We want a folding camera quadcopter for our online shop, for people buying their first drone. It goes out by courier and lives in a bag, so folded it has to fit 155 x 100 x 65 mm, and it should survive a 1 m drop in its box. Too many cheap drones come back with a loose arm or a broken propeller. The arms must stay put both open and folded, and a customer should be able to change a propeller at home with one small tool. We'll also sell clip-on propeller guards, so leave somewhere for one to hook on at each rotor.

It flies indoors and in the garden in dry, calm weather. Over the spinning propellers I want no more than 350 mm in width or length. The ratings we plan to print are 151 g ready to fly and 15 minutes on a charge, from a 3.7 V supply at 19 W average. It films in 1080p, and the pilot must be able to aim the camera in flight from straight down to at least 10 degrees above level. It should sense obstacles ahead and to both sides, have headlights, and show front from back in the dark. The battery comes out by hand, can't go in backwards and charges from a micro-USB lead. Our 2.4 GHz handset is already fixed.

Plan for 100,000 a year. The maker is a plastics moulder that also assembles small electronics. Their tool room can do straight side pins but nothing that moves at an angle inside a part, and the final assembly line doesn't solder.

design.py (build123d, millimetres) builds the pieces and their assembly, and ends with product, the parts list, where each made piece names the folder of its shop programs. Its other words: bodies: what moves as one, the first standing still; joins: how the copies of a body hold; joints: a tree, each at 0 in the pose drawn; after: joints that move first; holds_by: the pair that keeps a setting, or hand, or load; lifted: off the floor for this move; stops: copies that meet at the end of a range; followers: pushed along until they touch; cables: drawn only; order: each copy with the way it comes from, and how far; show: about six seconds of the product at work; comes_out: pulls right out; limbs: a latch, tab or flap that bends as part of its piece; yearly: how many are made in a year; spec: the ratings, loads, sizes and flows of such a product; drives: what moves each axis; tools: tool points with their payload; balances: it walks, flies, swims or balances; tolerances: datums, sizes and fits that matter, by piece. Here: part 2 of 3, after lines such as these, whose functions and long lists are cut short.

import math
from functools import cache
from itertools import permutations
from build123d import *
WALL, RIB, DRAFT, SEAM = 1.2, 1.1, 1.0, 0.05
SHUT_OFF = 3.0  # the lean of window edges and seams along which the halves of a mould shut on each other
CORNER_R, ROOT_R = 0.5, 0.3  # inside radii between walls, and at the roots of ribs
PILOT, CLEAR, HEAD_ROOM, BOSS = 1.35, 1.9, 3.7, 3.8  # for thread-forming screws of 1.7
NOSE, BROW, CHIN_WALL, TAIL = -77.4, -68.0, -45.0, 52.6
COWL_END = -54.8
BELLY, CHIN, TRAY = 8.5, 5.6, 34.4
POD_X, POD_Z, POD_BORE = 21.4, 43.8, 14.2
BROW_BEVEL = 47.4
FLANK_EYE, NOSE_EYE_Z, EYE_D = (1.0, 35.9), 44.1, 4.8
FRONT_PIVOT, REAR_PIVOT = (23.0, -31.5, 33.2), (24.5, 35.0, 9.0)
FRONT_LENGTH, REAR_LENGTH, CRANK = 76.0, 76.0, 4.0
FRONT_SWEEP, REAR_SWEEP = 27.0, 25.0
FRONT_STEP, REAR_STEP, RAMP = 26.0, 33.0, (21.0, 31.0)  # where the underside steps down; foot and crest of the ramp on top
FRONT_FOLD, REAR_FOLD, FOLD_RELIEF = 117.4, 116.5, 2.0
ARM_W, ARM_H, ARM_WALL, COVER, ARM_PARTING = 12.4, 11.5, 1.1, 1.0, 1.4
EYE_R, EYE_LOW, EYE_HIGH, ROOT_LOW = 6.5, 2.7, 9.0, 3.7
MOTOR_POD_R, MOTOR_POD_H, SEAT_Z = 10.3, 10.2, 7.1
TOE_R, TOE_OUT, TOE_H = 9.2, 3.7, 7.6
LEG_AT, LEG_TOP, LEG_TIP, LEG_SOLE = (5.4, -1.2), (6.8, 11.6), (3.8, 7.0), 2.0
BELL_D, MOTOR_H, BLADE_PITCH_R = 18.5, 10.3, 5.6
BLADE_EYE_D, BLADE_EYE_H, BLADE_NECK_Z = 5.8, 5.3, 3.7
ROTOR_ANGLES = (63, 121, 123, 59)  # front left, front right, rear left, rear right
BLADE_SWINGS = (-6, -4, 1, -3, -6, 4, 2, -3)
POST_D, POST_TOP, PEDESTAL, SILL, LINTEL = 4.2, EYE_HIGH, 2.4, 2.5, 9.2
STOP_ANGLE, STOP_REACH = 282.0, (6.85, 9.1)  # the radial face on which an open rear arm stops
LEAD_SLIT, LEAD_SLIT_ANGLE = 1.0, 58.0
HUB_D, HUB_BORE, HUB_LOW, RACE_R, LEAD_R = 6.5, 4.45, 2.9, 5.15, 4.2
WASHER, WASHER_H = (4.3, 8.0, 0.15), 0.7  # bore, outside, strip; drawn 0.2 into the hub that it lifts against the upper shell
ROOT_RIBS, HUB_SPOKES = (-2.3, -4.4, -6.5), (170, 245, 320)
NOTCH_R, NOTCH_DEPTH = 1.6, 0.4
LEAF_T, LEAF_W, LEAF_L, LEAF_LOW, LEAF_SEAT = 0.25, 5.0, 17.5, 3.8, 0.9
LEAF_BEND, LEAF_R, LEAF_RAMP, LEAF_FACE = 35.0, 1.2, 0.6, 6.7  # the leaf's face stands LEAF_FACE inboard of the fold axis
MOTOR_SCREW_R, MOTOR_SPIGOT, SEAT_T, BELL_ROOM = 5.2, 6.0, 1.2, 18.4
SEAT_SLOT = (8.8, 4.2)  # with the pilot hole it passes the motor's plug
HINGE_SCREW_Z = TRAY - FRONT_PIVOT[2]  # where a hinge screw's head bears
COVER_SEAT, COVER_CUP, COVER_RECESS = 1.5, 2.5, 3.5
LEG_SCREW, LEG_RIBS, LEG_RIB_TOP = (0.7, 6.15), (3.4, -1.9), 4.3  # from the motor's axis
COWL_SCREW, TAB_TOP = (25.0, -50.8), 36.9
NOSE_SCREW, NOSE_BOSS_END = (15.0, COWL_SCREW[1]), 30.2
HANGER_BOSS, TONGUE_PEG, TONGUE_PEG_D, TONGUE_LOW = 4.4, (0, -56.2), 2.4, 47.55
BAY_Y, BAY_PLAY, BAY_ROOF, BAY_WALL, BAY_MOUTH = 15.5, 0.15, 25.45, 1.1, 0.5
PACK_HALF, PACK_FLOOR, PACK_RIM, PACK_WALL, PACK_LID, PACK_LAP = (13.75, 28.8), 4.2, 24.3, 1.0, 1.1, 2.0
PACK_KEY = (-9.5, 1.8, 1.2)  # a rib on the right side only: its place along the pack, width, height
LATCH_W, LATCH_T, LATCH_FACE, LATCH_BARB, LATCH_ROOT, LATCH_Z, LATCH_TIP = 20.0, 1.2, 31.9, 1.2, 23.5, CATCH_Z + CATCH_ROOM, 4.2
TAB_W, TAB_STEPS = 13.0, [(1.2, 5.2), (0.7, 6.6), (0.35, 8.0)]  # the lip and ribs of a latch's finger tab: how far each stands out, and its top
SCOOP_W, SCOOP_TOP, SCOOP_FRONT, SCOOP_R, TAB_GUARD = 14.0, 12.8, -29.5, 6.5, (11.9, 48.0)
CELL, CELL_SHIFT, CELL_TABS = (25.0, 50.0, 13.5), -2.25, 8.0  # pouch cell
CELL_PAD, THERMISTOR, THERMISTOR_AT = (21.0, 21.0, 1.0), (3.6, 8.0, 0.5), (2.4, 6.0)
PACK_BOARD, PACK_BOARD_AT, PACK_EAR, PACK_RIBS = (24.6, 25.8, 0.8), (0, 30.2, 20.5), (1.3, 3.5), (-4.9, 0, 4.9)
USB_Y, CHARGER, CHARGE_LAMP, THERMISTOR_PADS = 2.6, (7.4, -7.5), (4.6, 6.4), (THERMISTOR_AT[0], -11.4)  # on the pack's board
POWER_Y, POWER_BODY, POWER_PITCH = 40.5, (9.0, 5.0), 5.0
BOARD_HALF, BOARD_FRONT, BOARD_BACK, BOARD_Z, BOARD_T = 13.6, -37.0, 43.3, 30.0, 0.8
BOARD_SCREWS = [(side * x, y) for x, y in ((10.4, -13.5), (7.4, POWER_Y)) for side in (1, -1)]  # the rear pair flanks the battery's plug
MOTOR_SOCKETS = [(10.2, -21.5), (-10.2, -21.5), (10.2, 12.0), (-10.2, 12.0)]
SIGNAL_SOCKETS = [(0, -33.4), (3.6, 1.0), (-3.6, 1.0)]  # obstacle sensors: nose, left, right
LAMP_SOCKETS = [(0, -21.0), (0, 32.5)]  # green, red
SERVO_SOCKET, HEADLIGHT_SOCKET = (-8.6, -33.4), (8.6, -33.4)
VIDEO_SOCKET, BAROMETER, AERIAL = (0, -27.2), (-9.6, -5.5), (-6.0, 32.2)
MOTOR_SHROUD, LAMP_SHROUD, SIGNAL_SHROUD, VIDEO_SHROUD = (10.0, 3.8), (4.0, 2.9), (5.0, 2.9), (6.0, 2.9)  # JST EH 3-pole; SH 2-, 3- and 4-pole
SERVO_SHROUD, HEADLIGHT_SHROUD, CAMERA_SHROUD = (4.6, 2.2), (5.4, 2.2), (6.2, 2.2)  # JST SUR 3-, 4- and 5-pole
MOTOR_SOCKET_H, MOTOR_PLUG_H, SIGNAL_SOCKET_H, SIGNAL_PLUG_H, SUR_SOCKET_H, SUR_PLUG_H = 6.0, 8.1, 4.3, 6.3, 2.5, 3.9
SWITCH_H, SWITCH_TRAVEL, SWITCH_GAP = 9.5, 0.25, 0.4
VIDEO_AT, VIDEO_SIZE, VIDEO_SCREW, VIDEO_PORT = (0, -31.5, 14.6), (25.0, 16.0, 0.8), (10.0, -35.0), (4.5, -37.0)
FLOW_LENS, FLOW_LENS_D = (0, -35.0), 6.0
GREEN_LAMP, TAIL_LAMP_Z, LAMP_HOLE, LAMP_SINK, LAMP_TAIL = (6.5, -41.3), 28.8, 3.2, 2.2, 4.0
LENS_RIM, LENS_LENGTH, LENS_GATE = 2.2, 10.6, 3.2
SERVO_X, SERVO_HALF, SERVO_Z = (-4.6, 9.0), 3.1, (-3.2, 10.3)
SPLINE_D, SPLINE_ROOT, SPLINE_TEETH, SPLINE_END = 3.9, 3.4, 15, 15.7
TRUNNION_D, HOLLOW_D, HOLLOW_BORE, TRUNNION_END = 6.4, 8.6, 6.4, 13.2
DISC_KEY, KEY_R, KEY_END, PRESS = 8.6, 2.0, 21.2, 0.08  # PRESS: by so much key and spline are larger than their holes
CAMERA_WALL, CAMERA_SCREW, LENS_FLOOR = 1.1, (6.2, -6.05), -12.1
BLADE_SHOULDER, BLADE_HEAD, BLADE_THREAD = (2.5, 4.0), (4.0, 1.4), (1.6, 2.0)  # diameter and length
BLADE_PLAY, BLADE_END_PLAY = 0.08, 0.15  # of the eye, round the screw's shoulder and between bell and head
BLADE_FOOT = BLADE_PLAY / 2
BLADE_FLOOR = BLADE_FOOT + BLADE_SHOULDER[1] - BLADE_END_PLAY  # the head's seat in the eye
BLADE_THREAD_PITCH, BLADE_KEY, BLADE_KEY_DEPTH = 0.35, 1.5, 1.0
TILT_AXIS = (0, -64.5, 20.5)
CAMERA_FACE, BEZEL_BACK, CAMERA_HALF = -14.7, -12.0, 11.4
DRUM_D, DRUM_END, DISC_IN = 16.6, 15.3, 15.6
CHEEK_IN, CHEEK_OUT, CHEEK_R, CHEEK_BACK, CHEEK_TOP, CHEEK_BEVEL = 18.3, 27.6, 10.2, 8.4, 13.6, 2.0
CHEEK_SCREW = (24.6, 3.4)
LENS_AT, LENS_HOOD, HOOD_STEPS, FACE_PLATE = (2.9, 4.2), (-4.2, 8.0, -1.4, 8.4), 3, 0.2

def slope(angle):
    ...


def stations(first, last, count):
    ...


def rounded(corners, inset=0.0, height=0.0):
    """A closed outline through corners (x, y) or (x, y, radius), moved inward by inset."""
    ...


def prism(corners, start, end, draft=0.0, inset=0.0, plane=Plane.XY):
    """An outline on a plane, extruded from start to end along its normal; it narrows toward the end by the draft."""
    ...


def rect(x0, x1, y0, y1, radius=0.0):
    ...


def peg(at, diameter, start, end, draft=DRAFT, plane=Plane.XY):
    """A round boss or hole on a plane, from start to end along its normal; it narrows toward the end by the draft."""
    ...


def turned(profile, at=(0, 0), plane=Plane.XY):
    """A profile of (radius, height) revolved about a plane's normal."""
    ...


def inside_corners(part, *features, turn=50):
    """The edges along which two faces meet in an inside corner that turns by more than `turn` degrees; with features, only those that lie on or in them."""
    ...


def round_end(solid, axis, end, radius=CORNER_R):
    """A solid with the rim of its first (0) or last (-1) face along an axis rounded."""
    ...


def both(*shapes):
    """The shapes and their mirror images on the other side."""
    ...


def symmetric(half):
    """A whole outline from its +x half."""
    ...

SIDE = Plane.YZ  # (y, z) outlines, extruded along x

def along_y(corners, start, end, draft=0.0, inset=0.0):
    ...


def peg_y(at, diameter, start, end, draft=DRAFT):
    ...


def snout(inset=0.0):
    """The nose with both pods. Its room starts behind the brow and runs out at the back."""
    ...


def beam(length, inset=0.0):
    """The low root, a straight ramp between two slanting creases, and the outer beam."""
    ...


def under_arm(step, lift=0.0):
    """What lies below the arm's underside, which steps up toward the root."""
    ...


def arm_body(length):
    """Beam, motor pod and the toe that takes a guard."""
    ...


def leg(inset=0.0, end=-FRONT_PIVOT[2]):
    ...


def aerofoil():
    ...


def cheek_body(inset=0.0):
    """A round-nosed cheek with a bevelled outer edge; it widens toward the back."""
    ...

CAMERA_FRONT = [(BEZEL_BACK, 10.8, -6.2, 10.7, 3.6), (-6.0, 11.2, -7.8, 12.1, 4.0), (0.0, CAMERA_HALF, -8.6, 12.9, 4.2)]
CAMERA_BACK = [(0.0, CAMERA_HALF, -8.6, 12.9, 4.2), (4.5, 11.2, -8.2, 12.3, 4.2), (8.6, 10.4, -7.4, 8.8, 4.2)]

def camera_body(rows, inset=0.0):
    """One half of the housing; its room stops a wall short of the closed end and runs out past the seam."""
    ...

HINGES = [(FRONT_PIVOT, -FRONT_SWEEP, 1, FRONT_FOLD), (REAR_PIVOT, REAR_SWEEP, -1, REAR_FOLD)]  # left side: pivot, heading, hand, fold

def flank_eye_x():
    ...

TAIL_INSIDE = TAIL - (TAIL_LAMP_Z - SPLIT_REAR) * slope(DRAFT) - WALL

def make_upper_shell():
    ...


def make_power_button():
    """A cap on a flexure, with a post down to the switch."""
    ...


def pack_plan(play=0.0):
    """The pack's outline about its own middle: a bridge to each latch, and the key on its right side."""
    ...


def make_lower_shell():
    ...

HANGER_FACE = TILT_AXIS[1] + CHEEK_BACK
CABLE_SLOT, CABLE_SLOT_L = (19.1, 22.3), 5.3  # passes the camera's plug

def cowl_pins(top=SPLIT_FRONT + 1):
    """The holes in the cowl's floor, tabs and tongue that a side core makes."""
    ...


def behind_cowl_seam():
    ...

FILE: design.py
def make_nose_cowl():
    end, screw = COWL_END - SEAM, (CHEEK_SCREW[0], TILT_AXIS[2] + CHEEK_SCREW[1])
    low = TILT_AXIS[2] - CHEEK_R - 0.1
    with BuildPart() as cowl:
        add(snout())
        # The gap between the pods, with a bevel along the brow
        add(prism(symmetric([(13.45, NOSE - 3, 0), (13.0, BROW, 4.5)]), 25, 60), mode=Mode.SUBTRACT)
        bevel = lambda rise: rounded(symmetric([(12.9 - 1.6 * rise, NOSE, 0), (12.7 - 1.6 * rise, BROW + rise, 4.5)]), height=BROW_BEVEL + rise)
        add(Solid.make_loft([bevel(-0.1), bevel(3)], ruled=True), mode=Mode.SUBTRACT)
        add([snout(WALL), *both(peg_y((POD_X, POD_Z), 13.8, NOSE + LENS_RIM + 1.3, BROW + 2, -1.5))], mode=Mode.SUBTRACT)
        add(behind_cowl_seam(), mode=Mode.SUBTRACT)
        # Seats of the headlight lenses, window of the obstacle sensor
        add(both(peg_y((POD_X, POD_Z), POD_BORE, NOSE, NOSE + LENS_RIM + 0.1, 0.5), peg_y((POD_X, POD_Z), 12.7, NOSE, BROW - 4, 0)), mode=Mode.SUBTRACT)
        add(peg_y((0, NOSE_EYE_Z), EYE_D + 0.2, BROW - 1, BROW + WALL + 0.01, 0), mode=Mode.SUBTRACT)
        # Hangers that close the cheeks from behind, each with a screw boss and a lip
        hanger = [(CHEEK_IN, low, 0.5), (CHEEK_OUT, low, 2), (CHEEK_OUT, TRAY + 0.9, 0), (12.2, TRAY + 1.5, 0), (12.2, 27, 1), (CHEEK_IN, 22, 0)]
        add(both(along_y(hanger, HANGER_FACE, end), peg_y(screw, BOSS, HANGER_FACE - HANGER_BOSS, HANGER_FACE + 0.5, -DRAFT),
                 along_y(rect(CHEEK_IN + 1.3, CHEEK_OUT - 2.8, low + 1.3, low + 1.3 + RIB), HANGER_FACE + 0.5, HANGER_FACE - 1.5, DRAFT)))
        gusset = prism([(HANGER_FACE + 0.5, 28.5), (HANGER_FACE + 0.5, TRAY + 0.9), (-63, TRAY + 1.1), (-63, TRAY)], 10, 25, plane=SIDE)
        add(both(gusset & along_y(rect(CHEEK_IN - 1.5, CHEEK_IN - 0.2, 20, 40), end, -64, 0.7)))
        add(both(peg_y(screw, PILOT, HANGER_FACE - HANGER_BOSS, end + 1, 0.5)), mode=Mode.SUBTRACT)
        # Tabs for the shell screws and the nose's own, and a tongue that a peg of the upper shell holds
        for x, y in (COWL_SCREW, NOSE_SCREW):
            tab = rect(x - 2.4, x + 2.4, TRAY + WALL - 0.02, TAB_TOP + 0.04)
            root = along_y(rect(x - 2.4, x + 2.4, TRAY, TAB_TOP + 0.04), end, BROW, -0.7) & snout(WALL / 2)
            add(both(along_y(tab, end - 0.01, y + 2.6, 0.5), root))
        add(prism([(-67, TONGUE_LOW - 0.15), (-53.4, TONGUE_LOW + 0.1), (-53.4, 48.65), (-59.4, 48.75), (-59.4, 49.5), (-63, 49), (-67, 47.9)], -5, 5, plane=SIDE) & along_y(rect(-4, 4, 40, 55), -68, -53, 0.7))
        add(cowl_pins(), mode=Mode.SUBTRACT)
    return cowl.part


def make_headlight_lens():
    """A stepped reflector cone with a socket for a 3 mm lamp. Its mouth is at z = 0."""
    steps = [point for i in range(5) for point in ((6.05 - 0.96 * i, -1.1 * i + 0.1 * (i > 0)), (6.0 - 0.96 * i, -0.9 - 1.1 * i))]
    with BuildPart() as lens:
        with BuildSketch(Plane.XZ):
            Polygon((0, -5.3), *steps[::-1], (POD_BORE / 2 - 0.12, 0), (POD_BORE / 2 - 0.15, 0.3 - LENS_RIM), (POD_BORE / 2 - 0.4, -LENS_RIM), (6.2, -LENS_RIM), (2.65, -6.3),
                    (2.58, -LENS_LENGTH), (LAMP_HOLE / 2 + 0.02, -LENS_LENGTH), (LAMP_HOLE / 2 - 0.02, -6.3), (0, -6.3), align=None)
        revolve(axis=Axis.Z)
        add(prism(rect(2.2, LENS_GATE + 0.75, -0.75, 0.75, 0.7), -LENS_LENGTH, -4.6, -DRAFT / 2))  # a rib whose end takes the gate, clear of seat and lamp
    return lens.part


# ---------------------------------------------------------------- arms and rotors

def cover_screws(length, step, with_leg):
    """One at the step; at the far end one, or two that flank a leg."""
    return [(step + 7, -CRANK), *([(length + LEG_SCREW[0], way * LEG_SCREW[1] - CRANK) for way in (1, -1)] if with_leg else [(length - 20, -CRANK)])]


def motor_screws(length):
    return [tuple(Vector(MOTOR_SCREW_R, 0).rotate(Axis.Z, a) + Vector(length, -CRANK))[:2] for a in (0, 120, 240)]


def arm_room(length, inset):
    motor = (length, -CRANK)
    under_seat = SEAT_Z - SEAT_T * inset / ARM_WALL
    channel = beam(length, inset).cut(Location(motor) * peg((0, 0), BELL_ROOM + 1.9 * inset, under_seat + 0.1, 20, -DRAFT))
    return channel.fuse(Location(motor, 180) * peg((0, 0), 2 * (MOTOR_POD_R - inset), -3, under_seat), Location((length + TOE_OUT, -CRANK), 180) * peg((0, 0), 2 * (TOE_R - 0.3 - inset), -2.5, under_seat - 0.5))


def parted_round(at, radius, draft):
    """As high as the eye, and drafted both ways from the mould's parting."""
    parting = ROOT_LOW + ARM_PARTING
    return turned([(0, EYE_LOW), *((radius - abs(z - parting) * slope(draft), z) for z in (EYE_LOW, parting, EYE_HIGH)), (0, EYE_HIGH)], at)


def lead_slit():
    """Opens the eye's slot to the side, so that leads with their plug on are laid in."""
    return Rot(0, 0, LEAD_SLIT_ANGLE) * prism(rect(LEAD_R + 0.3, EYE_R + 0.8, -LEAD_SLIT / 2, LEAD_SLIT / 2), EYE_HIGH + 0.1, EYE_LOW - 0.5, -SHUT_OFF)


def stop_lug():
    """A shoulder on a rear arm's root, with a radial face."""
    inner, outer = (tuple(Vector(reach, 0).rotate(Axis.Z, STOP_ANGLE))[:2] for reach in (EYE_R - 0.6, STOP_REACH[1]))
    outline, parting = [inner, (*outer, 0.3), (9, -8.3), (8, -7), (4, -6.2)], ROOT_LOW + ARM_PARTING
    return Solid.make_loft([rounded(outline, abs(z - parting) * slope(0.6), z) for z in (ROOT_LOW + COVER + 0.05, parting, EYE_HIGH - 0.5)], ruled=True)


def make_arm(length, step, sweep, fold, with_leg):
    motor, inboard, screws = (length, -CRANK), 180 + sweep, cover_screws(length, step, with_leg)
    with BuildPart() as arm:
        add(arm_body(length))
        add(under_arm(step, COVER), mode=Mode.SUBTRACT)
        add(parted_round((0, 0), EYE_R, DRAFT))
        add(arm_room(length, ARM_WALL), mode=Mode.SUBTRACT)
        fillet(inside_corners(arm.part, arm_room(length, ARM_WALL)).filter_by(GeomType.CIRCLE), CORNER_R)  # under the motor's seat
        # Ribs in the shallow root, tied to the eye's ring; they leave a way for the leads
        ribs = [rect(1, step - 1, y - RIB / 2, y + RIB / 2) for y in ROOT_RIBS] + [rect(1, 10.5, -10, ROOT_RIBS[-1])]
        add([prism(rib, ROOT_LOW + COVER + 0.1, ARM_H, -0.7) & beam(length, ARM_WALL / 2) for rib in ribs])
        add(peg((0, 0), 2 * EYE_R - 0.2, EYE_HIGH - 0.7, EYE_LOW, 0.7) & prism(rect(0, 8, -8, ROOT_RIBS[0] + 0.3), EYE_LOW - 1, EYE_HIGH, -0.7))
        add(peg((0, 0), 2 * RACE_R, EYE_LOW - 1, EYE_HIGH - ARM_WALL, 0.8), mode=Mode.SUBTRACT)
        # Hub with its spokes, and the slot beside it by which the motor leads leave the eye
        add([Rot(0, 0, angle) * prism(rect(HUB_D / 2 - 0.4, RACE_R + 0.4, -RIB / 2, RIB / 2), HUB_LOW + 0.6, EYE_HIGH - 0.5, -0.7) for angle in HUB_SPOKES])
        add(peg((0, 0), HUB_D, HUB_LOW, EYE_HIGH - 0.5, -0.8))
        add(turned([(0, HUB_LOW), (HUB_BORE / 2 + 0.15, HUB_LOW), (HUB_BORE / 2, HUB_LOW + 0.3), (HUB_BORE / 2 - 0.06, EYE_HIGH), (0, EYE_HIGH)]), mode=Mode.SUBTRACT)
        with BuildSketch(Plane.XY.offset(EYE_HIGH - 1.6)):
            SlotArc(Edge.make_circle(LEAD_R, start_angle=30, end_angle=130), 1.6)
        extrude(amount=3, mode=Mode.SUBTRACT)
        add(lead_slit(), mode=Mode.SUBTRACT)
        if not with_leg:
            add(stop_lug())
        # Detent notches for the open and the folded arm
        add([parted_round(tuple(Vector(EYE_R + NOTCH_R - NOTCH_DEPTH, 0).rotate(Axis.Z, a)), NOTCH_R, -DRAFT) for a in (inboard, inboard - fold)], mode=Mode.SUBTRACT)
        # Motor pocket; pilot, screw holes and lead slot in its seat
        add(round_end(peg(motor, BELL_ROOM, SEAT_Z, ARM_H + 1, -DRAFT), Axis.Z, 0), mode=Mode.SUBTRACT)
        with BuildSketch(Plane.XY.offset(SEAT_Z - SEAT_T - 0.05)):
            with Locations(motor):
                Circle(MOTOR_SPIGOT / 2 + 0.1)
            with Locations(*motor_screws(length)):
                Circle(0.9)
            with Locations((length - SEAT_SLOT[0] / 2, -CRANK)):
                RectangleRounded(*SEAT_SLOT, 0.5)
        extrude(amount=SEAT_T + 0.1, mode=Mode.SUBTRACT)
        # Catch for a propeller guard on the toe
        tip = length + TOE_OUT + TOE_R
        add(prism(rect(tip - 1.2, tip - 0.1, -CRANK - 2.8, -CRANK + 2.8, 0.3), 3.5, TOE_H - 0.7, DRAFT))
        add(prism(rect(tip - 0.55, tip + 1, -CRANK - 1.6, -CRANK + 1.6), 4.4, TOE_H, -DRAFT), mode=Mode.SUBTRACT)
        # Bosses for the cover
        add([peg(at, BOSS, COVER_CUP, SEAT_Z - 0.5 if at[0] > length else ARM_H - 0.7, -0.7) for at in screws])
        add([peg(at, PILOT, COVER_CUP, COVER_CUP + 5, 0.5) for at in screws], mode=Mode.SUBTRACT)
    return arm.part


def make_cover(length, step, with_leg):
    inside, screws = ARM_W / 2 - ARM_WALL - 0.15, cover_screws(length, step, with_leg)
    with BuildPart() as cover:
        add(arm_body(length))
        add(under_arm(step, COVER), mode=Mode.INTERSECT)
        add([under_arm(step), prism(rect(-20, EYE_R + 0.6, -30, 30), -5, 20)], mode=Mode.SUBTRACT)
        # Lips that locate it in the channel and the toe; cups that sink the screw heads
        add([prism(rect(step + 12, length - 25, y, y + RIB), COVER / 2, COVER + 1.2, DRAFT) for y in (-CRANK - inside, -CRANK + inside - RIB)])
        add(prism(rect(length + TOE_OUT + 7.4 - RIB, length + TOE_OUT + 7.4, -CRANK - 1.5, -CRANK + 1.5), COVER / 2, COVER + 1.2, DRAFT))
        add([peg(at, COVER_RECESS + 2, COVER / 2, COVER_CUP, 3) for at in screws])
        if with_leg:
            add(leg())
            add(leg(1.0, LEG_SOLE - FRONT_PIVOT[2]), mode=Mode.SUBTRACT)
            # Two webs rise out of the leg and take a knock on it to the screws and the pod's rim
            room = leg(0.5, 1 - FRONT_PIVOT[2]).fuse(prism(rect(0, 100, -20, 20), COVER / 2, 10))
            add([prism(rect(length - 9.5, length + LEG_AT[0] + 3, y - CRANK - 0.5, y - CRANK + 0.5), LEG_RIB_TOP, -FRONT_PIVOT[2], -0.55) & room for y in LEG_RIBS])
            fillet(inside_corners(cover.part).filter_by_position(Axis.X, length - 10, length + TOE_OUT + 6), ROOT_R)
        with Locations(*[Location((*at, 0), (180, 0, 0)) for at in screws]):
            CounterBoreHole(CLEAR / 2, COVER_RECESS / 2, COVER_SEAT, 4)
    return cover.part


def mirrored(shape, plane):
    with BuildPart() as other:
        add(shape)
        mirror(about=plane, mode=Mode.REPLACE)
    return other.part


@cache
def make_front_left_arm():
    return make_arm(FRONT_LENGTH, FRONT_STEP, FRONT_SWEEP, FRONT_FOLD, True)


def make_front_right_arm():
    return mirrored(make_front_left_arm(), Plane.XZ)


@cache
def make_rear_right_arm():
    return make_arm(REAR_LENGTH, REAR_STEP, REAR_SWEEP, REAR_FOLD, False)


def make_rear_left_arm():
    return mirrored(make_rear_right_arm(), Plane.XZ)


@cache
def make_front_left_cover():
    return make_cover(FRONT_LENGTH, FRONT_STEP, True)


def make_front_right_cover():
    return mirrored(make_front_left_cover(), Plane.XZ)


@cache
def make_rear_right_cover():
    return make_cover(REAR_LENGTH, REAR_STEP, False)


def make_rear_left_cover():
    return mirrored(make_rear_right_cover(), Plane.XZ)


LEAF_RUN = (2 * LEAF_R + LEAF_T) * math.sin(math.radians(LEAF_BEND)) + LEAF_RAMP * math.cos(math.radians(LEAF_BEND))


def make_detent_leaf():
    """A strip along y with a V pressed up in its middle."""
    half, corner = LEAF_L / 2, LEAF_RUN - (LEAF_R + LEAF_T) * slope(LEAF_BEND / 2)
    shift = LEAF_T * slope(LEAF_BEND / 2)
    peak = corner * slope(LEAF_BEND)
    profile = [(-half, 0), (-corner, 0, LEAF_R + LEAF_T), (0, peak, LEAF_R), (corner, 0, LEAF_R + LEAF_T), (half, 0), (half, LEAF_T),
               (corner + shift, LEAF_T, LEAF_R), (0, peak + LEAF_T / math.cos(math.radians(LEAF_BEND)), LEAF_R + LEAF_T), (-corner - shift, LEAF_T, LEAF_R), (-half, LEAF_T)]
    with BuildPart() as leaf:
        with BuildSketch(SIDE):
            add(Face(rounded(profile)))
        extrude(amount=LEAF_W / 2, both=True)
    return leaf.part


@cache
def make_blade_b():
    """Turns anticlockwise seen from above. Origin on its pivot, on the bell's top."""
    r, bore, head = BLADE_EYE_D / 2, (BLADE_SHOULDER[0] + BLADE_PLAY) / 2, BLADE_HEAD[0] / 2 + 0.15
    with BuildPart() as blade:
        add(aerofoil())
        add(Rot(0, 0, 180) * turned([(0, BLADE_FOOT), (r - 0.06, BLADE_FOOT), (r, BLADE_NECK_Z), (r - 0.03, BLADE_EYE_H), (0, BLADE_EYE_H)]))
        add(turned([(0, 0), (bore, 0), (bore, BLADE_FLOOR), (head, BLADE_FLOOR), (head + 0.03, BLADE_EYE_H + 1), (0, BLADE_EYE_H + 1)]), mode=Mode.SUBTRACT)
    return blade.part


def make_blade_a():
    return mirrored(make_blade_b(), Plane.XZ)


def blade_screw_profile(shank):
    (neck, grip), (head, height), length = BLADE_SHOULDER, BLADE_HEAD, BLADE_THREAD[1]
    return [(0, -length), (shank / 2 - 0.15, -length), (shank / 2, 0.15 - length), (shank / 2, 0), (neck / 2, 0), (neck / 2, grip), (head / 2, grip),
            (head / 2, grip + height - 0.3), (head / 2 - 0.3, grip + height), (0, grip + height)]


def make_blade_screw():
    """Shoulder screw M1.6 with a hexagon socket; the shoulder seats on the bell and leaves the blade free."""
    with BuildPart() as screw:
        with BuildSketch(Plane.XZ):
            Polygon(*blade_screw_profile(BLADE_THREAD[0]), align=None)
        revolve(axis=Axis.Z)
        with BuildSketch(Plane.XY.offset(BLADE_SHOULDER[1] + BLADE_HEAD[1])):
            RegularPolygon(BLADE_KEY / 2, 6, major_radius=False)
        extrude(amount=-BLADE_KEY_DEPTH, mode=Mode.SUBTRACT)
    return screw.part


# ---------------------------------------------------------------- camera

CHEEK_SEAT = CHEEK_BACK - HANGER_BOSS - WALL


def cheek_keyhole(start=CHEEK_IN - 1):
    half = DISC_KEY / 2
    return prism(rect(-half, half, -half, half, KEY_R), start, CHEEK_IN + ARM_WALL + 0.3, plane=SIDE)


def cheek_notch():
    return along_y(rect(CHEEK_IN + ARM_WALL + 0.3, CABLE_SLOT[1] + 0.1, CHEEK_TOP - 4, CHEEK_TOP + 2), CHEEK_BACK - 4.2, CHEEK_BACK + 1, -SHUT_OFF)


def make_cheek(with_notch):
    with BuildPart() as cheek:
        add(cheek_body())
        add(cheek_body(ARM_WALL), mode=Mode.SUBTRACT)
        fillet(inside_corners(cheek.part), CORNER_R)
        add(peg_y(CHEEK_SCREW, 5.5, CHEEK_BACK - HANGER_BOSS, -CHEEK_R, -0.6) & cheek_body(ARM_WALL / 2))
        fillet(inside_corners(cheek.part), ROOT_R)
        add([peg_y(CHEEK_SCREW, 3.4, CHEEK_SEAT, -CHEEK_R - 1, -0.6), peg_y(CHEEK_SCREW, CLEAR, 0, CHEEK_BACK, 0), cheek_keyhole()], mode=Mode.SUBTRACT)
        if with_notch:
            add(cheek_notch(), mode=Mode.SUBTRACT)  # way of the camera's leads
    return cheek.part


def make_left_cheek():
    return make_cheek(False)


def make_right_cheek():
    return mirrored(make_cheek(True), Plane.YZ)


def ribbed_disc(spigot):
    """Its hollow square key is pressed into a cheek; the camera turns on its spigot. Along z from the camera's middle."""
    r, back, floor, half = DRUM_D / 2, CHEEK_IN - 0.15, DISC_IN + WALL, (DISC_KEY + PRESS) / 2
    with BuildPart() as disc:
        with BuildSketch(Plane.XZ):
            Polygon((0, TRUNNION_END), (spigot / 2 - 0.3, TRUNNION_END), (spigot / 2, TRUNNION_END + 0.3), (spigot / 2, DISC_IN), (r - 0.9, DISC_IN), (r - 0.8, DISC_IN + 0.5),
                    (r - 0.3, DISC_IN + 0.5), (r, DISC_IN + 0.9), (r, back - 0.5), (r - 0.5, back), (r - 1.8, back), (r - 1.9, floor), (0, floor), align=None)
        revolve(axis=Axis.Z)
        with BuildSketch(Plane.XY.offset(floor)):
            RectangleRounded(2 * half, 2 * half, KEY_R + PRESS)
        extrude(amount=KEY_END - floor)
        chamfer(disc.faces().sort_by(Axis.Z)[-1].outer_wire().edges(), 0.3)
        add(peg((0, 0), HOLLOW_BORE, floor, KEY_END + 1, -0.5), mode=Mode.SUBTRACT)
    return disc.part


def make_trunnion():
    """The left one is the servo's horn: pressed on its spline and drawn tight by a screw."""
    with BuildPart() as trunnion:
        add(ribbed_disc(TRUNNION_D))
        add([spline(PRESS / 2, TRUNNION_END - 1, SPLINE_END), peg((0, 0), CLEAR, TRUNNION_END, KEY_END, 0)], mode=Mode.SUBTRACT)
    return trunnion.part


def make_hollow_trunnion():
    """The right one passes the leads of camera and servo with their plugs on."""
    with BuildPart() as trunnion:
        add(ribbed_disc(HOLLOW_D))
        add(peg((0, 0), HOLLOW_BORE, DISC_IN + WALL, TRUNNION_END - 1, 0.5), mode=Mode.SUBTRACT)
    return trunnion.part


def spline(under, start, end):
    """The servo's serrated output along z, less so much on its diameters."""
    teeth = [Vector(((SPLINE_ROOT if k % 2 else SPLINE_D) - under) / 2, 0).rotate(Axis.Z, 180 * k / SPLINE_TEETH) for k in range(2 * SPLINE_TEETH)]
    return prism([(p.X, p.Y) for p in teeth], start, end)


def trunnion_bores(reach=DRUM_END + 1):
    return [peg((0, 0), d + 0.2, side * SERVO_X[1], side * reach, 0, SIDE) for d, side in ((TRUNNION_D, 1), (HOLLOW_D, -1))]


def drums(way, inset=0.0):
    """Half of both side drums, toward the front (-1) or the back (1)."""
    reach = DRUM_END - inset
    return (peg((0, 0), DRUM_D - 2 * inset, -DRUM_END - 1, DRUM_END + 1, 0, SIDE) & along_y(rect(-reach, reach, -12, 12), -way * 0.4 * bool(inset), way * 10, 0.6)).solid()


def camera_room(rows, way):
    """The inside of the front (-1) or back (1) half and of its drums, with round corners."""
    ends = drums(way, CAMERA_WALL)
    return [round_end(camera_body(rows, CAMERA_WALL), Axis.Y, -1 if way > 0 else 0), ends.fillet(CORNER_R, ends.edges().filter_by(GeomType.LINE, reverse=True))]

def make_camera_front():
    lens_x, lens_z = LENS_AT
    inside = BEZEL_BACK + CAMERA_WALL
    with BuildPart() as front:
        add(along_y(rect(-10.3, 10.3, -3.4, 10.2, 3), BEZEL_BACK + 0.5, CAMERA_FACE, 2))
        fillet(front.edges().group_by(Axis.Y)[0], 0.8)
        add([camera_body(CAMERA_FRONT), drums(-1)])
        # Cooling fins on top; the dummy gimbal yoke and its boss underneath
        add([along_y(rect(x - 0.6, x + 0.6, 10.5, 12.45), -3, -9.6, DRAFT) for x in stations(-5.75, 5.75, 6)])
        yoke = symmetric([(DRUM_END - 0.1, -14, 1.8), (DRUM_END - 0.1, -4, 0), (DRUM_END - 2.1, -4, 0), (DRUM_END - 2.1, -9, 0), (DRUM_END - 4.1, -10.8, 0)])
        add(along_y(yoke, 0, -7.6, 0.6))
        boss = lambda inset, top, back: prism([(-4.75, back, 0), (-4.65, -10, 4.6), (4.65, -10, 4.6), (4.75, back, 0)], -15 + inset, top, inset=inset)
        add(boss(0, -7.2, 0).cut(prism([(0, -15), (-11, -14.8), (-11, -16), (0, -16)], -6, 6, plane=SIDE)))
        pockets = [along_y(rect(-3.5, 3.5, -13.7, -9.7, 1), 0.5, -7.4, 2), along_y(rect(-9, -5.4, -2, 8.8, 1.2), inside + 0.1, CAMERA_FACE + FACE_PLATE + CAMERA_WALL, DRAFT)]
        add([*camera_room(CAMERA_FRONT, -1), *(round_end(pocket, Axis.Y, 0) for pocket in pockets), *both(along_y(rect(5.8, 12.6, -12.95, -11.85), 0.5, -3, DRAFT))], mode=Mode.SUBTRACT)
        # Sunken face, the lens's stepped hood and bore, trunnion bores
        add(along_y(rect(-8.9, 8.9, -2.1, 9.0, 2.4), CAMERA_FACE - 0.1, CAMERA_FACE + FACE_PLATE, 20), mode=Mode.SUBTRACT)
        floors = stations(CAMERA_FACE + FACE_PLATE, LENS_FLOOR, HOOD_STEPS + 1)[1:]
        add([along_y(rect(*LENS_HOOD, 2), CAMERA_FACE - 0.1, floor, 2, 0.45 * k) for k, floor in enumerate(floors)], mode=Mode.SUBTRACT)
        add([peg_y(LENS_AT, 5.8, LENS_FLOOR - 1, inside + 1, 0), *trunnion_bores()], mode=Mode.SUBTRACT)
        # Ribs that cradle module and servo, bosses for the back
        ribs = [rib & camera_body(CAMERA_FRONT, CAMERA_WALL / 2) for rib in servo_ribs(-1, inside - 1)]
        add(ribs)
        add(both(peg_y(CAMERA_SCREW, BOSS - 0.2, 0, inside - 1, -0.6) & camera_body(CAMERA_FRONT, CAMERA_WALL / 2)))
        fillet(inside_corners(front.part, *ribs).filter_by_position(Axis.X, -LENS_AT[0], LENS_AT[0]), ROOT_R)
        add(both(peg_y(CAMERA_SCREW, PILOT, 0, -6.5, 0.5)), mode=Mode.SUBTRACT)
    return front.part


def servo_ribs(way, wall):
    face = way * (SERVO_HALF + 0.05)
    ribs = [along_y(rect(x - RIB / 2, x + RIB / 2, *span), face, wall, -0.5) for x in (LENS_AT[0] - 4.95, LENS_AT[0] + 4.95) for span in ((-9, 0), (7.5, 14))]
    return ribs + [along_y(rect(-RIB / 2, RIB / 2, -9, SERVO_Z[0] - 0.08), 0, wall, -0.5), along_y(rect(SERVO_X[0] - 0.1 - RIB, SERVO_X[0] - 0.1, 8, 14), 0, wall, -0.5)]


def screw_wells(wall=0.0):
    """Open-bottomed wells for the heads of the housing's screws."""
    (x, z), r = CAMERA_SCREW, HEAD_ROOM / 2 - 0.1 + wall
    return both(along_y(rect(x - r, x + r, -16, z + r, r - 0.05), max(WALL - 1.2 * wall, 0), CAMERA_BACK[-1][0] + 1, -0.7))


def make_camera_back():
    back = CAMERA_BACK[-1][0]
    with BuildPart() as housing:
        add([camera_body(CAMERA_BACK), drums(1)])
        add([*camera_room(CAMERA_BACK, 1), *trunnion_bores()], mode=Mode.SUBTRACT)
        fillet(inside_corners(housing.part), ROOT_R)
        add([feature & camera_body(CAMERA_BACK, CAMERA_WALL / 2) for feature in servo_ribs(1, back) + screw_wells(1.0)])
        fillet(inside_corners(housing.part, *servo_ribs(1, back)).filter_by_position(Axis.X, SERVO_X[0] - 2 * RIB, LENS_AT[0]), ROOT_R)
        add(screw_wells() + both(peg_y(CAMERA_SCREW, CLEAR, -1, back, 0)), mode=Mode.SUBTRACT)
    return housing.part


# ---------------------------------------------------------------- battery, boards

def usb_notch():
    y = PACK_BOARD_AT[1] + USB_Y - BAY_Y
    return prism(rect(PACK_HALF[0] - 2, PACK_HALF[0] + 3, y - 4.1, y + 4.1), PACK_BOARD_AT[2] + PACK_BOARD[2] - 0.2, PACK_RIM + 1, -SHUT_OFF)  # micro-USB B


def on_pack_board(at):
    return at[0], at[1] + PACK_BOARD_AT[1] - BAY_Y


EAR_Y = [on_pack_board((0, y - PACK_BOARD[1] / 2))[1] for y in (0, PACK_EAR[1])]
CELL_TOP = PACK_FLOOR + PACK_WALL + CELL[2]  # 1.8 under the board, so that the pouch can swell


def ear_notches():
    return both(prism(rect(PACK_HALF[0] - 2, PACK_HALF[0] + 1, EAR_Y[0] - 0.1, EAR_Y[1] + 0.1), PACK_BOARD_AT[2], PACK_RIM + 1, -SHUT_OFF))


def make_battery_case():
    (x, y), (at, width, height) = PACK_HALF, PACK_KEY
    outline = rect(-x, x, -y, y, 1.6)
    with BuildPart() as case:
        add(prism(outline, PACK_RIM, PACK_FLOOR, 0.5))
        fillet(case.edges().group_by(Axis.Z)[0], 1.2)
        add(prism(rect(-x - height, 0.7 - x, at - width / 2, at + width / 2), PACK_RIM, BELLY + 0.2, 0.5))
        add(round_end(prism(rect(-x, x, -y, y, 1.8), PACK_RIM, PACK_FLOOR + PACK_WALL, 0.5, PACK_WALL), Axis.Z, 0), mode=Mode.SUBTRACT)
        # Ribs behind the cell take the plug's push from under the socket, and keep the cell from its solder tails
        start = CELL_SHIFT + CELL[1] / 2 + 0.3
        add([prism(rect(rib - 0.5, rib + 0.5, start, y - 0.6), PACK_BOARD_AT[2], PACK_FLOOR + PACK_WALL / 2, -0.5) for rib in PACK_RIBS])
        fillet(inside_corners(case.part).filter_by_position(Axis.Y, start - 0.5, y), ROOT_R)
        add([usb_notch(), *ear_notches()], mode=Mode.SUBTRACT)
    return case.part


def latch_taper(short=0.0):
    """The latches seen end on: a wide arm, and the finger tab below it; both may end short."""
    edge = lambda width, at, z: (width / 2 + (z - at) * slope(SHUT_OFF), z)
    half = [edge(TAB_W, LATCH_Z, z) for z in (LATCH_TIP - 1, LATCH_Z)] + [edge(LATCH_W, PACK_RIM, z) for z in (LATCH_Z, PACK_RIM + 2)]
    ends = symmetric([(TAB_W / 2 + 0.3, LATCH_TIP + short), (TAB_W / 2 + 0.3, LATCH_Z + short), (LATCH_W, LATCH_Z + short), (LATCH_W, PACK_RIM + 3)])
    return (along_y(symmetric(half), -50, 50) & along_y(ends, -51, 51)).solid() if short else along_y(symmetric(half), -40, 40)


def latch(way):
    """An arm on a thick root, with a barb at each edge and a ribbed, lipped tab between them."""
    face, inner, root = LATCH_FACE, LATCH_FACE - LATCH_T, PACK_HALF[1] + 0.05
    steps = [point for (out, top), (less, _) in zip(TAB_STEPS, [*TAB_STEPS[1:], (0, 0)]) for point in ((face + out, top), (face + less + 0.03, top))]
    arm = [(inner + 0.1, LATCH_TIP), (face + TAB_STEPS[0][0], LATCH_TIP), *steps, (face - 0.1, PACK_RIM), (root, PACK_RIM), (root + 0.02, LATCH_ROOT), (inner - 0.08, LATCH_ROOT, 0.4)]
    barb = [(face - 0.5, LATCH_Z), (face + LATCH_BARB, LATCH_Z), (face + LATCH_BARB, LATCH_Z + 0.5), (face - 0.5, LATCH_Z + 5.2)]
    across = lambda outline: prism([(way * y, *rest) for y, *rest in outline], -LATCH_W, LATCH_W, plane=SIDE) & latch_taper()
    between = along_y(symmetric([(SCOOP_W / 2, LATCH_Z - 1), (SCOOP_W / 2 + 0.2, LATCH_Z + 6)]), -40, 40)
    return across(arm).fuse(*across(barb).cut(between).solids())


def make_battery_lid():
    """With a springy latch at each end."""
    (x, y), board_top = PACK_HALF, PACK_BOARD_AT[2] + PACK_BOARD[2]
    side, end, lap = x - PACK_WALL - 0.03, y - PACK_WALL - 0.03, PACK_RIM - PACK_LAP
    with BuildPart() as lid:
        add(Solid.make_loft([rounded(pack_plan(), inset, PACK_RIM + z) for inset, z in ((0, 0), (0, PACK_LID - 0.3), (0.3, PACK_LID))], ruled=True))
        with BuildSketch(Plane.XY.offset(PACK_RIM)):
            with Locations((0, POWER_Y - BAY_Y)):
                RectangleRounded(POWER_BODY[0] - 1.5, POWER_BODY[1] - 0.8, 0.5)
            with Locations(on_pack_board(CHARGE_LAMP)):
                Circle(0.75)
            with Locations(on_pack_board((CHARGER[0] - 1, CHARGER[1] + 1.5))):  # vents over the charger
                with GridLocations(0, 2.6, 1, 3):
                    SlotOverall(7, 1.2)
        extrude(amount=PACK_LID, mode=Mode.SUBTRACT)
        add([latch(1), latch(-1)])
        # Lips that are cemented inside the case; the rear ones, and a tongue over each ear, hold the board down
        lip = lambda *sizes, low=lap: prism(rect(*sizes), PACK_RIM + 0.5, low, 0.5)
        add([lip(1.8 - side, side - 1.8, -end, RIB - end), *both(lip(side - RIB, side, 2.5 - end, EAR_Y[0] - 1.2), lip(POWER_BODY[0] / 2 + 0.5, side - 1, end - RIB, end, low=board_top + 0.02))])
        add(both(lip(side - 0.3, x - 0.1, *EAR_Y, low=board_top + 0.02)))
        # Ribs stiffen the lid at the roots of the latches
        add([rib for way in (1, -1) for rib in both(prism(rect(7.5, 7.5 + RIB, way * (end - 4.5), way * (end - 0.5)), PACK_RIM + 0.5, lap + 0.3, DRAFT))])
    return lid.part


def pack_board_outline():
    (x, y), (out, length) = (size / 2 for size in PACK_BOARD[:2]), PACK_EAR
    return rounded(symmetric([(x + out, -y, 0.5), (x + out, length - y, 0.5), (x, length - y, 0.5), (x, y, 1)]))


def make_battery_board():
    """Charger and protection. Its two ears lie in notches of the case, its rear end on the ribs."""
    with BuildPart() as board:
        with BuildSketch():
            add(Face(pack_board_outline()))
        extrude(amount=PACK_BOARD[2], dir=(0, 0, 1))
    return board.part


def main_board_outline():
    return rounded(rect(-BOARD_HALF, BOARD_HALF, BOARD_FRONT, BOARD_BACK, 2))


def make_main_board():
    """Flight controller, receiver, four motor drivers and the watchdog that can switch them off."""
    with BuildPart() as board:
        with BuildSketch():
            add(Face(main_board_outline()))
            with Locations(*BOARD_SCREWS):
                Circle(CLEAR / 2, mode=Mode.SUBTRACT)
        extrude(amount=BOARD_T)
    return board.part


# ---------------------------------------------------------------- bought parts

def lathe_part(profile):
    with BuildPart() as part:
        with BuildSketch(Plane.XZ):
            Polygon(*profile, align=None)
        revolve(axis=Axis.Z)
    return part.part


def block(x, y, z0, z1, radius=0.3, at=(0, 0)):
    return prism(rect(at[0] - x / 2, at[0] + x / 2, at[1] - y / 2, at[1] + y / 2, radius), z0, z1)


def pan_screw(d, length, point, height):
    with BuildPart() as screw:
        add(lathe_part([(0, -length), (d / 2 - point * 0.5, -length), (d / 2, point - length), (d / 2, 0), (1.6, 0), (1.6, height - 0.6), (1.1, height), (0, height)]))
        add([block(1.7, 0.4, height - 0.8, height, 0), block(0.4, 1.7, height - 0.8, height, 0)], mode=Mode.SUBTRACT)
    return screw.part


def make_tapping_screw(length):
    return pan_screw(1.7, length, 1.36, 1.41)


def make_motor_screw():
    return pan_screw(1.6, 3, 0.19, 1.3)


def make_spring_washer():
    bore, outside, strip = WASHER
    with BuildPart() as washer:
        with BuildSketch(SIDE):
            with BuildLine():
                for lift in (0, strip):
                    ThreePointArc((-outside / 2, lift), (0, WASHER_H - strip + lift), (outside / 2, lift))
                for y in (-outside / 2, outside / 2):
                    Line((y, 0), (y, strip))
            make_face()
        extrude(amount=outside, both=True)
        Cylinder(outside / 2 - 0.01, 3, mode=Mode.INTERSECT)
        Cylinder(bore / 2, 3, mode=Mode.SUBTRACT)
    return washer.part


# The 1503 outrunner stands on its seat at z = 0, with its leads toward -x
SHAFT_D, BEARING_D, BEARING_W, TUBE_TOP, STACK = 2.0, 5.0, 1.5, 7.4, (3.9, 6.9)


def make_motor_base():
    with BuildPart() as base:
        with BuildSketch():
            Circle(4)
            with PolarLocations(3.6, 3):
                SlotOverall(7.2, 3.8)
            with PolarLocations(MOTOR_SCREW_R, 3):
                Circle(0.8, mode=Mode.SUBTRACT)
        extrude(amount=1.9)
        add(peg((0, 0), MOTOR_SPIGOT, -0.8, TUBE_TOP, 0))
        add([peg((0, 0), BEARING_D, -1, BEARING_W, 0), peg((0, 0), BEARING_D, TUBE_TOP - BEARING_W, TUBE_TOP, 0), peg((0, 0), 4.2, 0, TUBE_TOP, 0)], mode=Mode.SUBTRACT)
    return base.part


def make_motor_stator():
    """Nine wound teeth on a stack of 15 x 3."""
    with BuildPart() as stator:
        with BuildSketch(Plane.XY.offset(STACK[0])):
            Circle(7.5)
            Circle(6.9, mode=Mode.SUBTRACT)
            with PolarLocations(7.2, 9):
                Rectangle(1.2, 0.9, mode=Mode.SUBTRACT)
            with PolarLocations(5.3, 9, 20):
                Rectangle(3.6, 1.2)
            Circle(3.8)
            Circle(MOTOR_SPIGOT / 2, mode=Mode.SUBTRACT)
        extrude(amount=STACK[1] - STACK[0])
        add([Rot(0, 0, 20 + 40 * i) * prism(rect(-1.35, 1.35, STACK[0] - 1, STACK[1] + 1, 1.1), 4.0, 6.6, plane=SIDE) for i in range(9)])
    return stator.part


def make_motor_bearing():
    return lathe_part([(SHAFT_D / 2 + 0.01, 0), (1.4, 0), (1.4, 0.1), (2.1, 0.1), (2.1, 0), (BEARING_D / 2, 0), (BEARING_D / 2, BEARING_W), (SHAFT_D / 2 + 0.01, BEARING_W)])


def make_motor_bell():
    """Steel bell with an open, four-spoked top, two tapped pads and the shaft."""
    r, web = BELL_D / 2, MOTOR_H - BLADE_THREAD[1]
    with BuildPart() as bell:
        add(lathe_part([(8.35, 2.6), (8.9, 2.6), (8.9, MOTOR_H - 1.0), (r, MOTOR_H - 0.8), (r, MOTOR_H), (8.0, MOTOR_H), (8.0, web), (8.35, web)]))
        with BuildSketch(Plane.XY.offset(web)):
            Circle(2.8)
            Rectangle(16.4, 2.6)
            Rectangle(1.4, 16.4)
            with PolarLocations(BLADE_PITCH_R, 2):
                Circle(2.5)
        extrude(amount=BLADE_THREAD[1])
        add(lathe_part([(0, -0.9), (1, -0.9), (1, -0.5), (0.75, -0.5), (0.75, -0.05), (1, -0.05), (1, TUBE_TOP + 0.05), (1.4, TUBE_TOP + 0.05), (1.4, web), (0, web)]))
        with Locations((0, 0, MOTOR_H)):
            with PolarLocations(BLADE_PITCH_R, 2):
                CounterSinkHole(BLADE_THREAD[0] / 2, 1.0, BLADE_THREAD[1], 90)
    return bell.part


def make_motor_magnets():
    with BuildPart() as magnets:
        with BuildSketch(Plane.XY.offset(STACK[0] - 0.5)):
            Circle(8.35)
            Circle(7.7, mode=Mode.SUBTRACT)
            with PolarLocations(7.7, 12):
                Rectangle(1.0, 0.6, mode=Mode.SUBTRACT)
        extrude(amount=STACK[1] - STACK[0] + 1)
    return magnets.part


def make_motor_clip():
    with BuildPart() as clip:
        with BuildSketch(Plane.XY.offset(-0.48)):
            Circle(1.9)
            Circle(0.75, mode=Mode.SUBTRACT)
            Rectangle(3, 1.2, align=(Align.MIN, Align.CENTER), mode=Mode.SUBTRACT)
        extrude(amount=0.4)
    return clip.part


def make_servo_case():
    with BuildPart() as case:
        add([along_y(rect(*SERVO_X, *SERVO_Z, 1.4), -SERVO_HALF, SERVO_HALF), peg((0, 0), 5.8, SERVO_X[1], TRUNNION_END - 0.3, 0, SIDE)])
        add(peg((0, 0), SPLINE_D + 0.05, SERVO_X[1], TRUNNION_END, 0, SIDE), mode=Mode.SUBTRACT)
    return case.part


def make_servo_output():
    with BuildPart() as output:
        add([peg((0, 0), SPLINE_D, SERVO_X[1] + 0.05, TRUNNION_END - 0.1, 0), spline(0, TRUNNION_END - 0.1, SPLINE_END)])
        add(peg((0, 0), PILOT, SPLINE_END - 4.8, SPLINE_END, 0), mode=Mode.SUBTRACT)
    return output.part


MODULE_FACE = BEZEL_BACK + CAMERA_WALL


def make_camera_module():
    """Looks along +z; its shoulder is at z = 0. Its USB encoder board is stacked behind the sensor."""
    with BuildPart() as module:
        add([block(8.4, 8.4, -4.5, 0), block(6, 6, -5.6, -4.5), block(8.4, 8.4, -6.4, -5.6), peg((0, 0), 5.6, 0, 1.4, 0)])
        add(peg((0, 0), 4.6, 0.9, 1.4, 0), mode=Mode.SUBTRACT)
    return module.part


def make_camera_lens():
    return lathe_part([(0, 0.9), (2.3, 0.9), (2.3, 1.4), (1.6, 1.75), (0.8, 1.9), (0, 1.95)])


def make_obstacle_sensor():
    with BuildPart() as sensor:
        add([block(6.6, EYE_D - 0.2, -2.6, 0), peg((0, 0), EYE_D, 0, WALL + 0.3, 0)])
        with Locations((0, 0, 0.4)):
            Sphere(1.6)
    return sensor.part


def make_lamp():
    with BuildPart() as lamp:
        add([peg((0, 0), 3.8, 0, 1, 0), peg((0, 0), 3, 1, 3.66, 0), block(3, 0.5, -LAMP_TAIL, 0, 0)])
        with Locations((0, 0, 3.66)):
            Sphere(1.5)
    return lamp.part


def make_video_module():
    """Wi-Fi video board with its shield can, an SH header for the main board, a SUR header for the camera, and the downward optical-flow camera."""
    x, y, t = VIDEO_SIZE
    local = lambda at: (at[0], at[1] - VIDEO_AT[1])
    headers = make_socket(*VIDEO_SHROUD, SIGNAL_SOCKET_H), make_socket(*CAMERA_SHROUD, SUR_SOCKET_H)
    with BuildPart() as module:
        add([block(x, y, 0, t, 1), block(14, 9, t, t + 2, at=(0, 2.5)), block(8, 8, -3, 0, at=local(FLOW_LENS)), peg(local(FLOW_LENS), FLOW_LENS_D, CHIN + 0.2 - VIDEO_AT[2], -3, 0)])
        add([Pos(*local((side * VIDEO_PORT[0], VIDEO_PORT[1])), t) * header for side, header in zip((1, -1), headers)])
        add(both(peg(local(VIDEO_SCREW), CLEAR, -1, 2, 0)), mode=Mode.SUBTRACT)
    return module.part


def make_socket(x, y, height):
    """A shrouded header with its keyway."""
    with BuildPart() as socket:
        add(block(x, y, 0, height))
        add([block(x - 1, y - 1, 1.2, height, 0), block(1.2, 1, 1.2, height, 0, (0, y / 2 - 0.4))], mode=Mode.SUBTRACT)
    return socket.part


def make_plug(x, y, seat, height):
    with BuildPart() as plug:
        add([block(x - 1.06, y - 0.98, 1.2, height, 0), block(1.1, 0.8, 1.2, height, 0, (0, y / 2 - 0.5)), block(x - 1, y, seat + 0.3, height)])
    return plug.part


def make_switch_body():
    with BuildPart() as body:
        add(block(6, 6, 0, 3.5))
        add(peg((0, 0), 3.55, 2.0 - SWITCH_TRAVEL, 3.5, 0), mode=Mode.SUBTRACT)
    return body.part


def make_switch_stem():
    return lathe_part([(0, 2.0), (1.75, 2.0), (1.75, 3.6), (1.5, SWITCH_H), (0, SWITCH_H)])


def make_barometer_foam():
    with BuildPart() as foam:
        add(block(5, 5, 0, 3))
        add(block(3.2, 3.2, 0, 1.3), mode=Mode.SUBTRACT)
    return foam.part


POWER_SOCKET_H = PACK_RIM - PACK_BOARD_AT[2] - PACK_BOARD[2] - 0.1
POWER_REACH = BOARD_Z - PACK_BOARD_AT[2] - PACK_BOARD[2] - 0.4


def make_power_plug():
    """Hangs under the main board, from z = 0 down; its body stands in the bay's roof."""
    blade = Solid.make_loft([rounded(rect(-0.3, 0.3, -1.5, 1.5), inset, z) for inset, z in ((0, -1), (0, 0.5 - POWER_REACH), (0.2, -POWER_REACH))], ruled=True)
    with BuildPart() as plug:
        add([block(*POWER_BODY, BAY_ROOF + 0.1 - BOARD_Z, 0), *both(Pos(POWER_PITCH / 2, 0) * blade)])
    return plug.part


def make_power_socket():
    """Each slot has a funnel for its blade."""
    slot = Solid.make_loft([rounded(rect(-0.31, 0.31, -1.75, 1.75), inset, z) for inset, z in ((0, 0.3), (0, POWER_SOCKET_H - 0.8), (-0.4, POWER_SOCKET_H))], ruled=True)
    with BuildPart() as socket:
        add(block(*POWER_BODY, 0, POWER_SOCKET_H))
        add(both(Pos(POWER_PITCH / 2, 0) * slot), mode=Mode.SUBTRACT)
    return socket.part


def make_cell():
    with BuildPart() as cell:
        add(along_y(rect(-CELL[0] / 2, CELL[0] / 2, 0, CELL[2], 2), -CELL[1] / 2, CELL[1] / 2))
    return cell.part


def make_cell_pad():
    with BuildPart() as pad:
        add(block(*CELL_PAD[:2], 0, CELL_PAD[2], 1))
    return pad.part


def make_thermistor():
    with BuildPart() as thermistor:
        add(block(*THERMISTOR[:2], 0, THERMISTOR[2], 1))
    return thermistor.part


# ---------------------------------------------------------------- places

def arm_frame(pivot, heading, side):
    return Location((side * pivot[0], *pivot[1:]), (0, 0, heading if side > 0 else 180 - heading))


CORNERS = ["front left", "front right", "rear left", "rear right"]
SIDES, HANDS = (1, -1, 1, -1), (1, -1, -1, 1)  # hand 1: the pivot lies on the beam's +y side
PIVOTS = [(side * p[0], p[1], p[2]) for p, side in zip((FRONT_PIVOT, FRONT_PIVOT, REAR_PIVOT, REAR_PIVOT), SIDES)]
LENGTHS, STEPS, FOLDS = (FRONT_LENGTH,) * 2 + (REAR_LENGTH,) * 2, (FRONT_STEP,) * 2 + (REAR_STEP,) * 2, (FRONT_FOLD,) * 2 + (REAR_FOLD,) * 2
COVER_SCREWS = [cover_screws(LENGTHS[i], STEPS[i], i < 2) for i in range(4)]
ARMS = [arm_frame(pivot, heading, side) for pivot, heading, *_ in HINGES for side in (1, -1)]
STATORS = [arm * Pos(length, -hand * CRANK, SEAT_Z) for arm, length, hand in zip(ARMS, LENGTHS, HANDS)]
BELLS = [Location(stator.position, (0, 0, angle)) for stator, angle in zip(STATORS, ROTOR_ANGLES)]
EYES = [bell * Rot(0, 0, half) * Pos(BLADE_PITCH_R, 0, MOTOR_H) for bell in BELLS for half in (0, 180)]
BLADES = [eye * Rot(0, 0, swing) for eye, swing in zip(EYES, BLADE_SWINGS)]
UPWARD, REARWARD, FORWARD = Rot(180, 0, 0), Rot(-90, 0, 0), Rot(90, 0, 0)  # a screw that is driven upward; parts whose z points back or ahead
CAMERA, BAY_AT, BOARD_TOP = Pos(*TILT_AXIS), Pos(0, BAY_Y, 0), BOARD_Z + BOARD_T
LEAVES = [Pos(x - side * (LEAF_FACE + LEAF_T), y, z + LEAF_LOW + LEAF_W / 2) * Rot(0, 90 * side, 0) for (x, y, z), side in zip(PIVOTS, SIDES)]
LAMP_SEAT = 1.0  # height of a lamp's flange
HEADLIGHTS = [Pos(side * POD_X, NOSE + 0.1, POD_Z) * FORWARD for side in (1, -1)]
SENSORS = [Pos(0, BROW + WALL + 0.02, NOSE_EYE_Z) * FORWARD, *(Pos(side * (flank_eye_x() - WALL - 0.06), *FLANK_EYE) * Rot(0, 90 * side, 0) * Rot(0, 0, 90) for side in (1, -1))]
TAIL_LAMP, CHIN_LAMP = Pos(0, TAIL_INSIDE - LAMP_SINK - LAMP_SEAT - 0.04, TAIL_LAMP_Z) * REARWARD, Pos(*GREEN_LAMP, CHIN + WALL + LAMP_SINK + LAMP_SEAT) * UPWARD
MODULE = CAMERA * Pos(LENS_AT[0], MODULE_FACE, LENS_AT[1]) * FORWARD
MOTOR_PLUGS = [Location((*at, BOARD_TOP), (0, 0, 90)) for at in MOTOR_SOCKETS]
SIGNAL_PLUGS, LAMP_PLUGS = ([Pos(*at, BOARD_TOP) for at in sockets] for sockets in (SIGNAL_SOCKETS, LAMP_SOCKETS))
SERVO_PLUG, HEADLIGHT_PLUG, VIDEO_PLUG = (Pos(*at, BOARD_TOP) for at in (SERVO_SOCKET, HEADLIGHT_SOCKET, VIDEO_SOCKET))
MODULE_PLUG, CAMERA_PLUG = (Pos(side * VIDEO_PORT[0], VIDEO_PORT[1], VIDEO_AT[2] + VIDEO_SIZE[2]) for side in (1, -1))

if __name__ == "__main__":
    blade_a, blade_b, blade_screw, leaf, lens = make_blade_a(), make_blade_b(), make_blade_screw(), make_detent_leaf(), make_headlight_lens()
    base, stator, bearing, bell, magnets, clip = make_motor_base(), make_motor_stator(), make_motor_bearing(), make_motor_bell(), make_motor_magnets(), make_motor_clip()
    short_screw, screw, long_screw, motor_screw = make_tapping_screw(5), make_tapping_screw(6), make_tapping_screw(12), make_motor_screw()
    sensor, lamp, washer = make_obstacle_sensor(), make_lamp(), make_spring_washer()
    motor_socket, motor_plug = make_socket(*MOTOR_SHROUD, MOTOR_SOCKET_H), make_plug(*MOTOR_SHROUD, MOTOR_SOCKET_H, MOTOR_PLUG_H)
    signal_socket, signal_plug = make_socket(*SIGNAL_SHROUD, SIGNAL_SOCKET_H), make_plug(*SIGNAL_SHROUD, SIGNAL_SOCKET_H, SIGNAL_PLUG_H)
    lamp_socket, lamp_plug = make_socket(*LAMP_SHROUD, SIGNAL_SOCKET_H), make_plug(*LAMP_SHROUD, SIGNAL_SOCKET_H, SIGNAL_PLUG_H)
    video_plug = make_plug(*VIDEO_SHROUD, SIGNAL_SOCKET_H, SIGNAL_PLUG_H)
    assembly = Compound(children=[
        Pos() * make_lower_shell(),  # Lower shell-1
        Pos() * make_upper_shell(),  # Upper shell-1
        Pos() * make_nose_cowl(),  # Nose cowl-1
        Pos() * make_power_button(),  # Power button-1
        *[at * lens for at in HEADLIGHTS],  # Headlight lens
        *[at * Pos(0, 0, -LENS_LENGTH - LAMP_SEAT) * lamp for at in HEADLIGHTS],  # Headlight
        TAIL_LAMP * lamp,  # Red lamp-1
        CHIN_LAMP * lamp,  # Green lamp-1
        *[at * sensor for at in SENSORS],  # Obstacle sensor
        ARMS[0] * make_front_left_arm(),  # Front left arm-1
        ARMS[1] * make_front_right_arm(),  # Front right arm-1
        ARMS[2] * make_rear_left_arm(),  # Rear left arm-1
        ARMS[3] * make_rear_right_arm(),  # Rear right arm-1
        ARMS[0] * make_front_left_cover(),  # Front left cover-1
        ARMS[1] * make_front_right_cover(),  # Front right cover-1
        ARMS[2] * make_rear_left_cover(),  # Rear left cover-1
        ARMS[3] * make_rear_right_cover(),  # Rear right cover-1
        *[ARMS[i] * Pos(x, HANDS[i] * y, COVER_SEAT) * UPWARD * short_screw for i in range(4) for x, y in COVER_SCREWS[i]],  # Cover screw
        *[Pos(x, y, z + PEDESTAL) * washer for x, y, z in PIVOTS],  # Spring washer
        *[at * leaf for at in LEAVES],  # Detent leaf
        *[Pos(x, y, z + HINGE_SCREW_Z) * UPWARD * long_screw for x, y, z in PIVOTS],  # Hinge screw
        *[Pos(side * COWL_SCREW[0], COWL_SCREW[1], TRAY) * UPWARD * screw for side in (1, -1)],  # Shell screw
        *[Pos(side * NOSE_SCREW[0], NOSE_SCREW[1], TAB_TOP) * short_screw for side in (1, -1)],  # Nose screw
        *[at * base for at in STATORS],  # Motor base
        *[at * stator for at in STATORS],  # Motor stator
        *[at * Pos(0, 0, z) * bearing for at in STATORS for z in (0, TUBE_TOP - BEARING_W)],  # Motor bearing
        *[at * bell for at in BELLS],  # Motor bell
        *[at * magnets for at in BELLS],  # Motor magnets
        *[at * clip for at in BELLS],  # Motor clip
        *[ARMS[i] * Pos(x, HANDS[i] * y, SEAT_Z - SEAT_T) * UPWARD * motor_screw for i in range(4) for x, y in motor_screws(LENGTHS[i])],  # Motor screw
        *[BLADES[k] * blade_a for k in (0, 1, 6, 7)],  # Blade A
        *[BLADES[k] * blade_b for k in (2, 3, 4, 5)],  # Blade B
        *[at * blade_screw for at in EYES],  # Blade screw
        CAMERA * make_left_cheek(),  # Left cheek-1
        CAMERA * make_right_cheek(),  # Right cheek-1
        *[CAMERA * Pos(side * CHEEK_SCREW[0], CHEEK_SEAT, CHEEK_SCREW[1]) * FORWARD * screw for side in (1, -1)],  # Cheek screw
        CAMERA * Rot(0, 90, 0) * make_trunnion(),  # Trunnion-1
        CAMERA * Rot(0, -90, 0) * make_hollow_trunnion(),  # Hollow trunnion-1
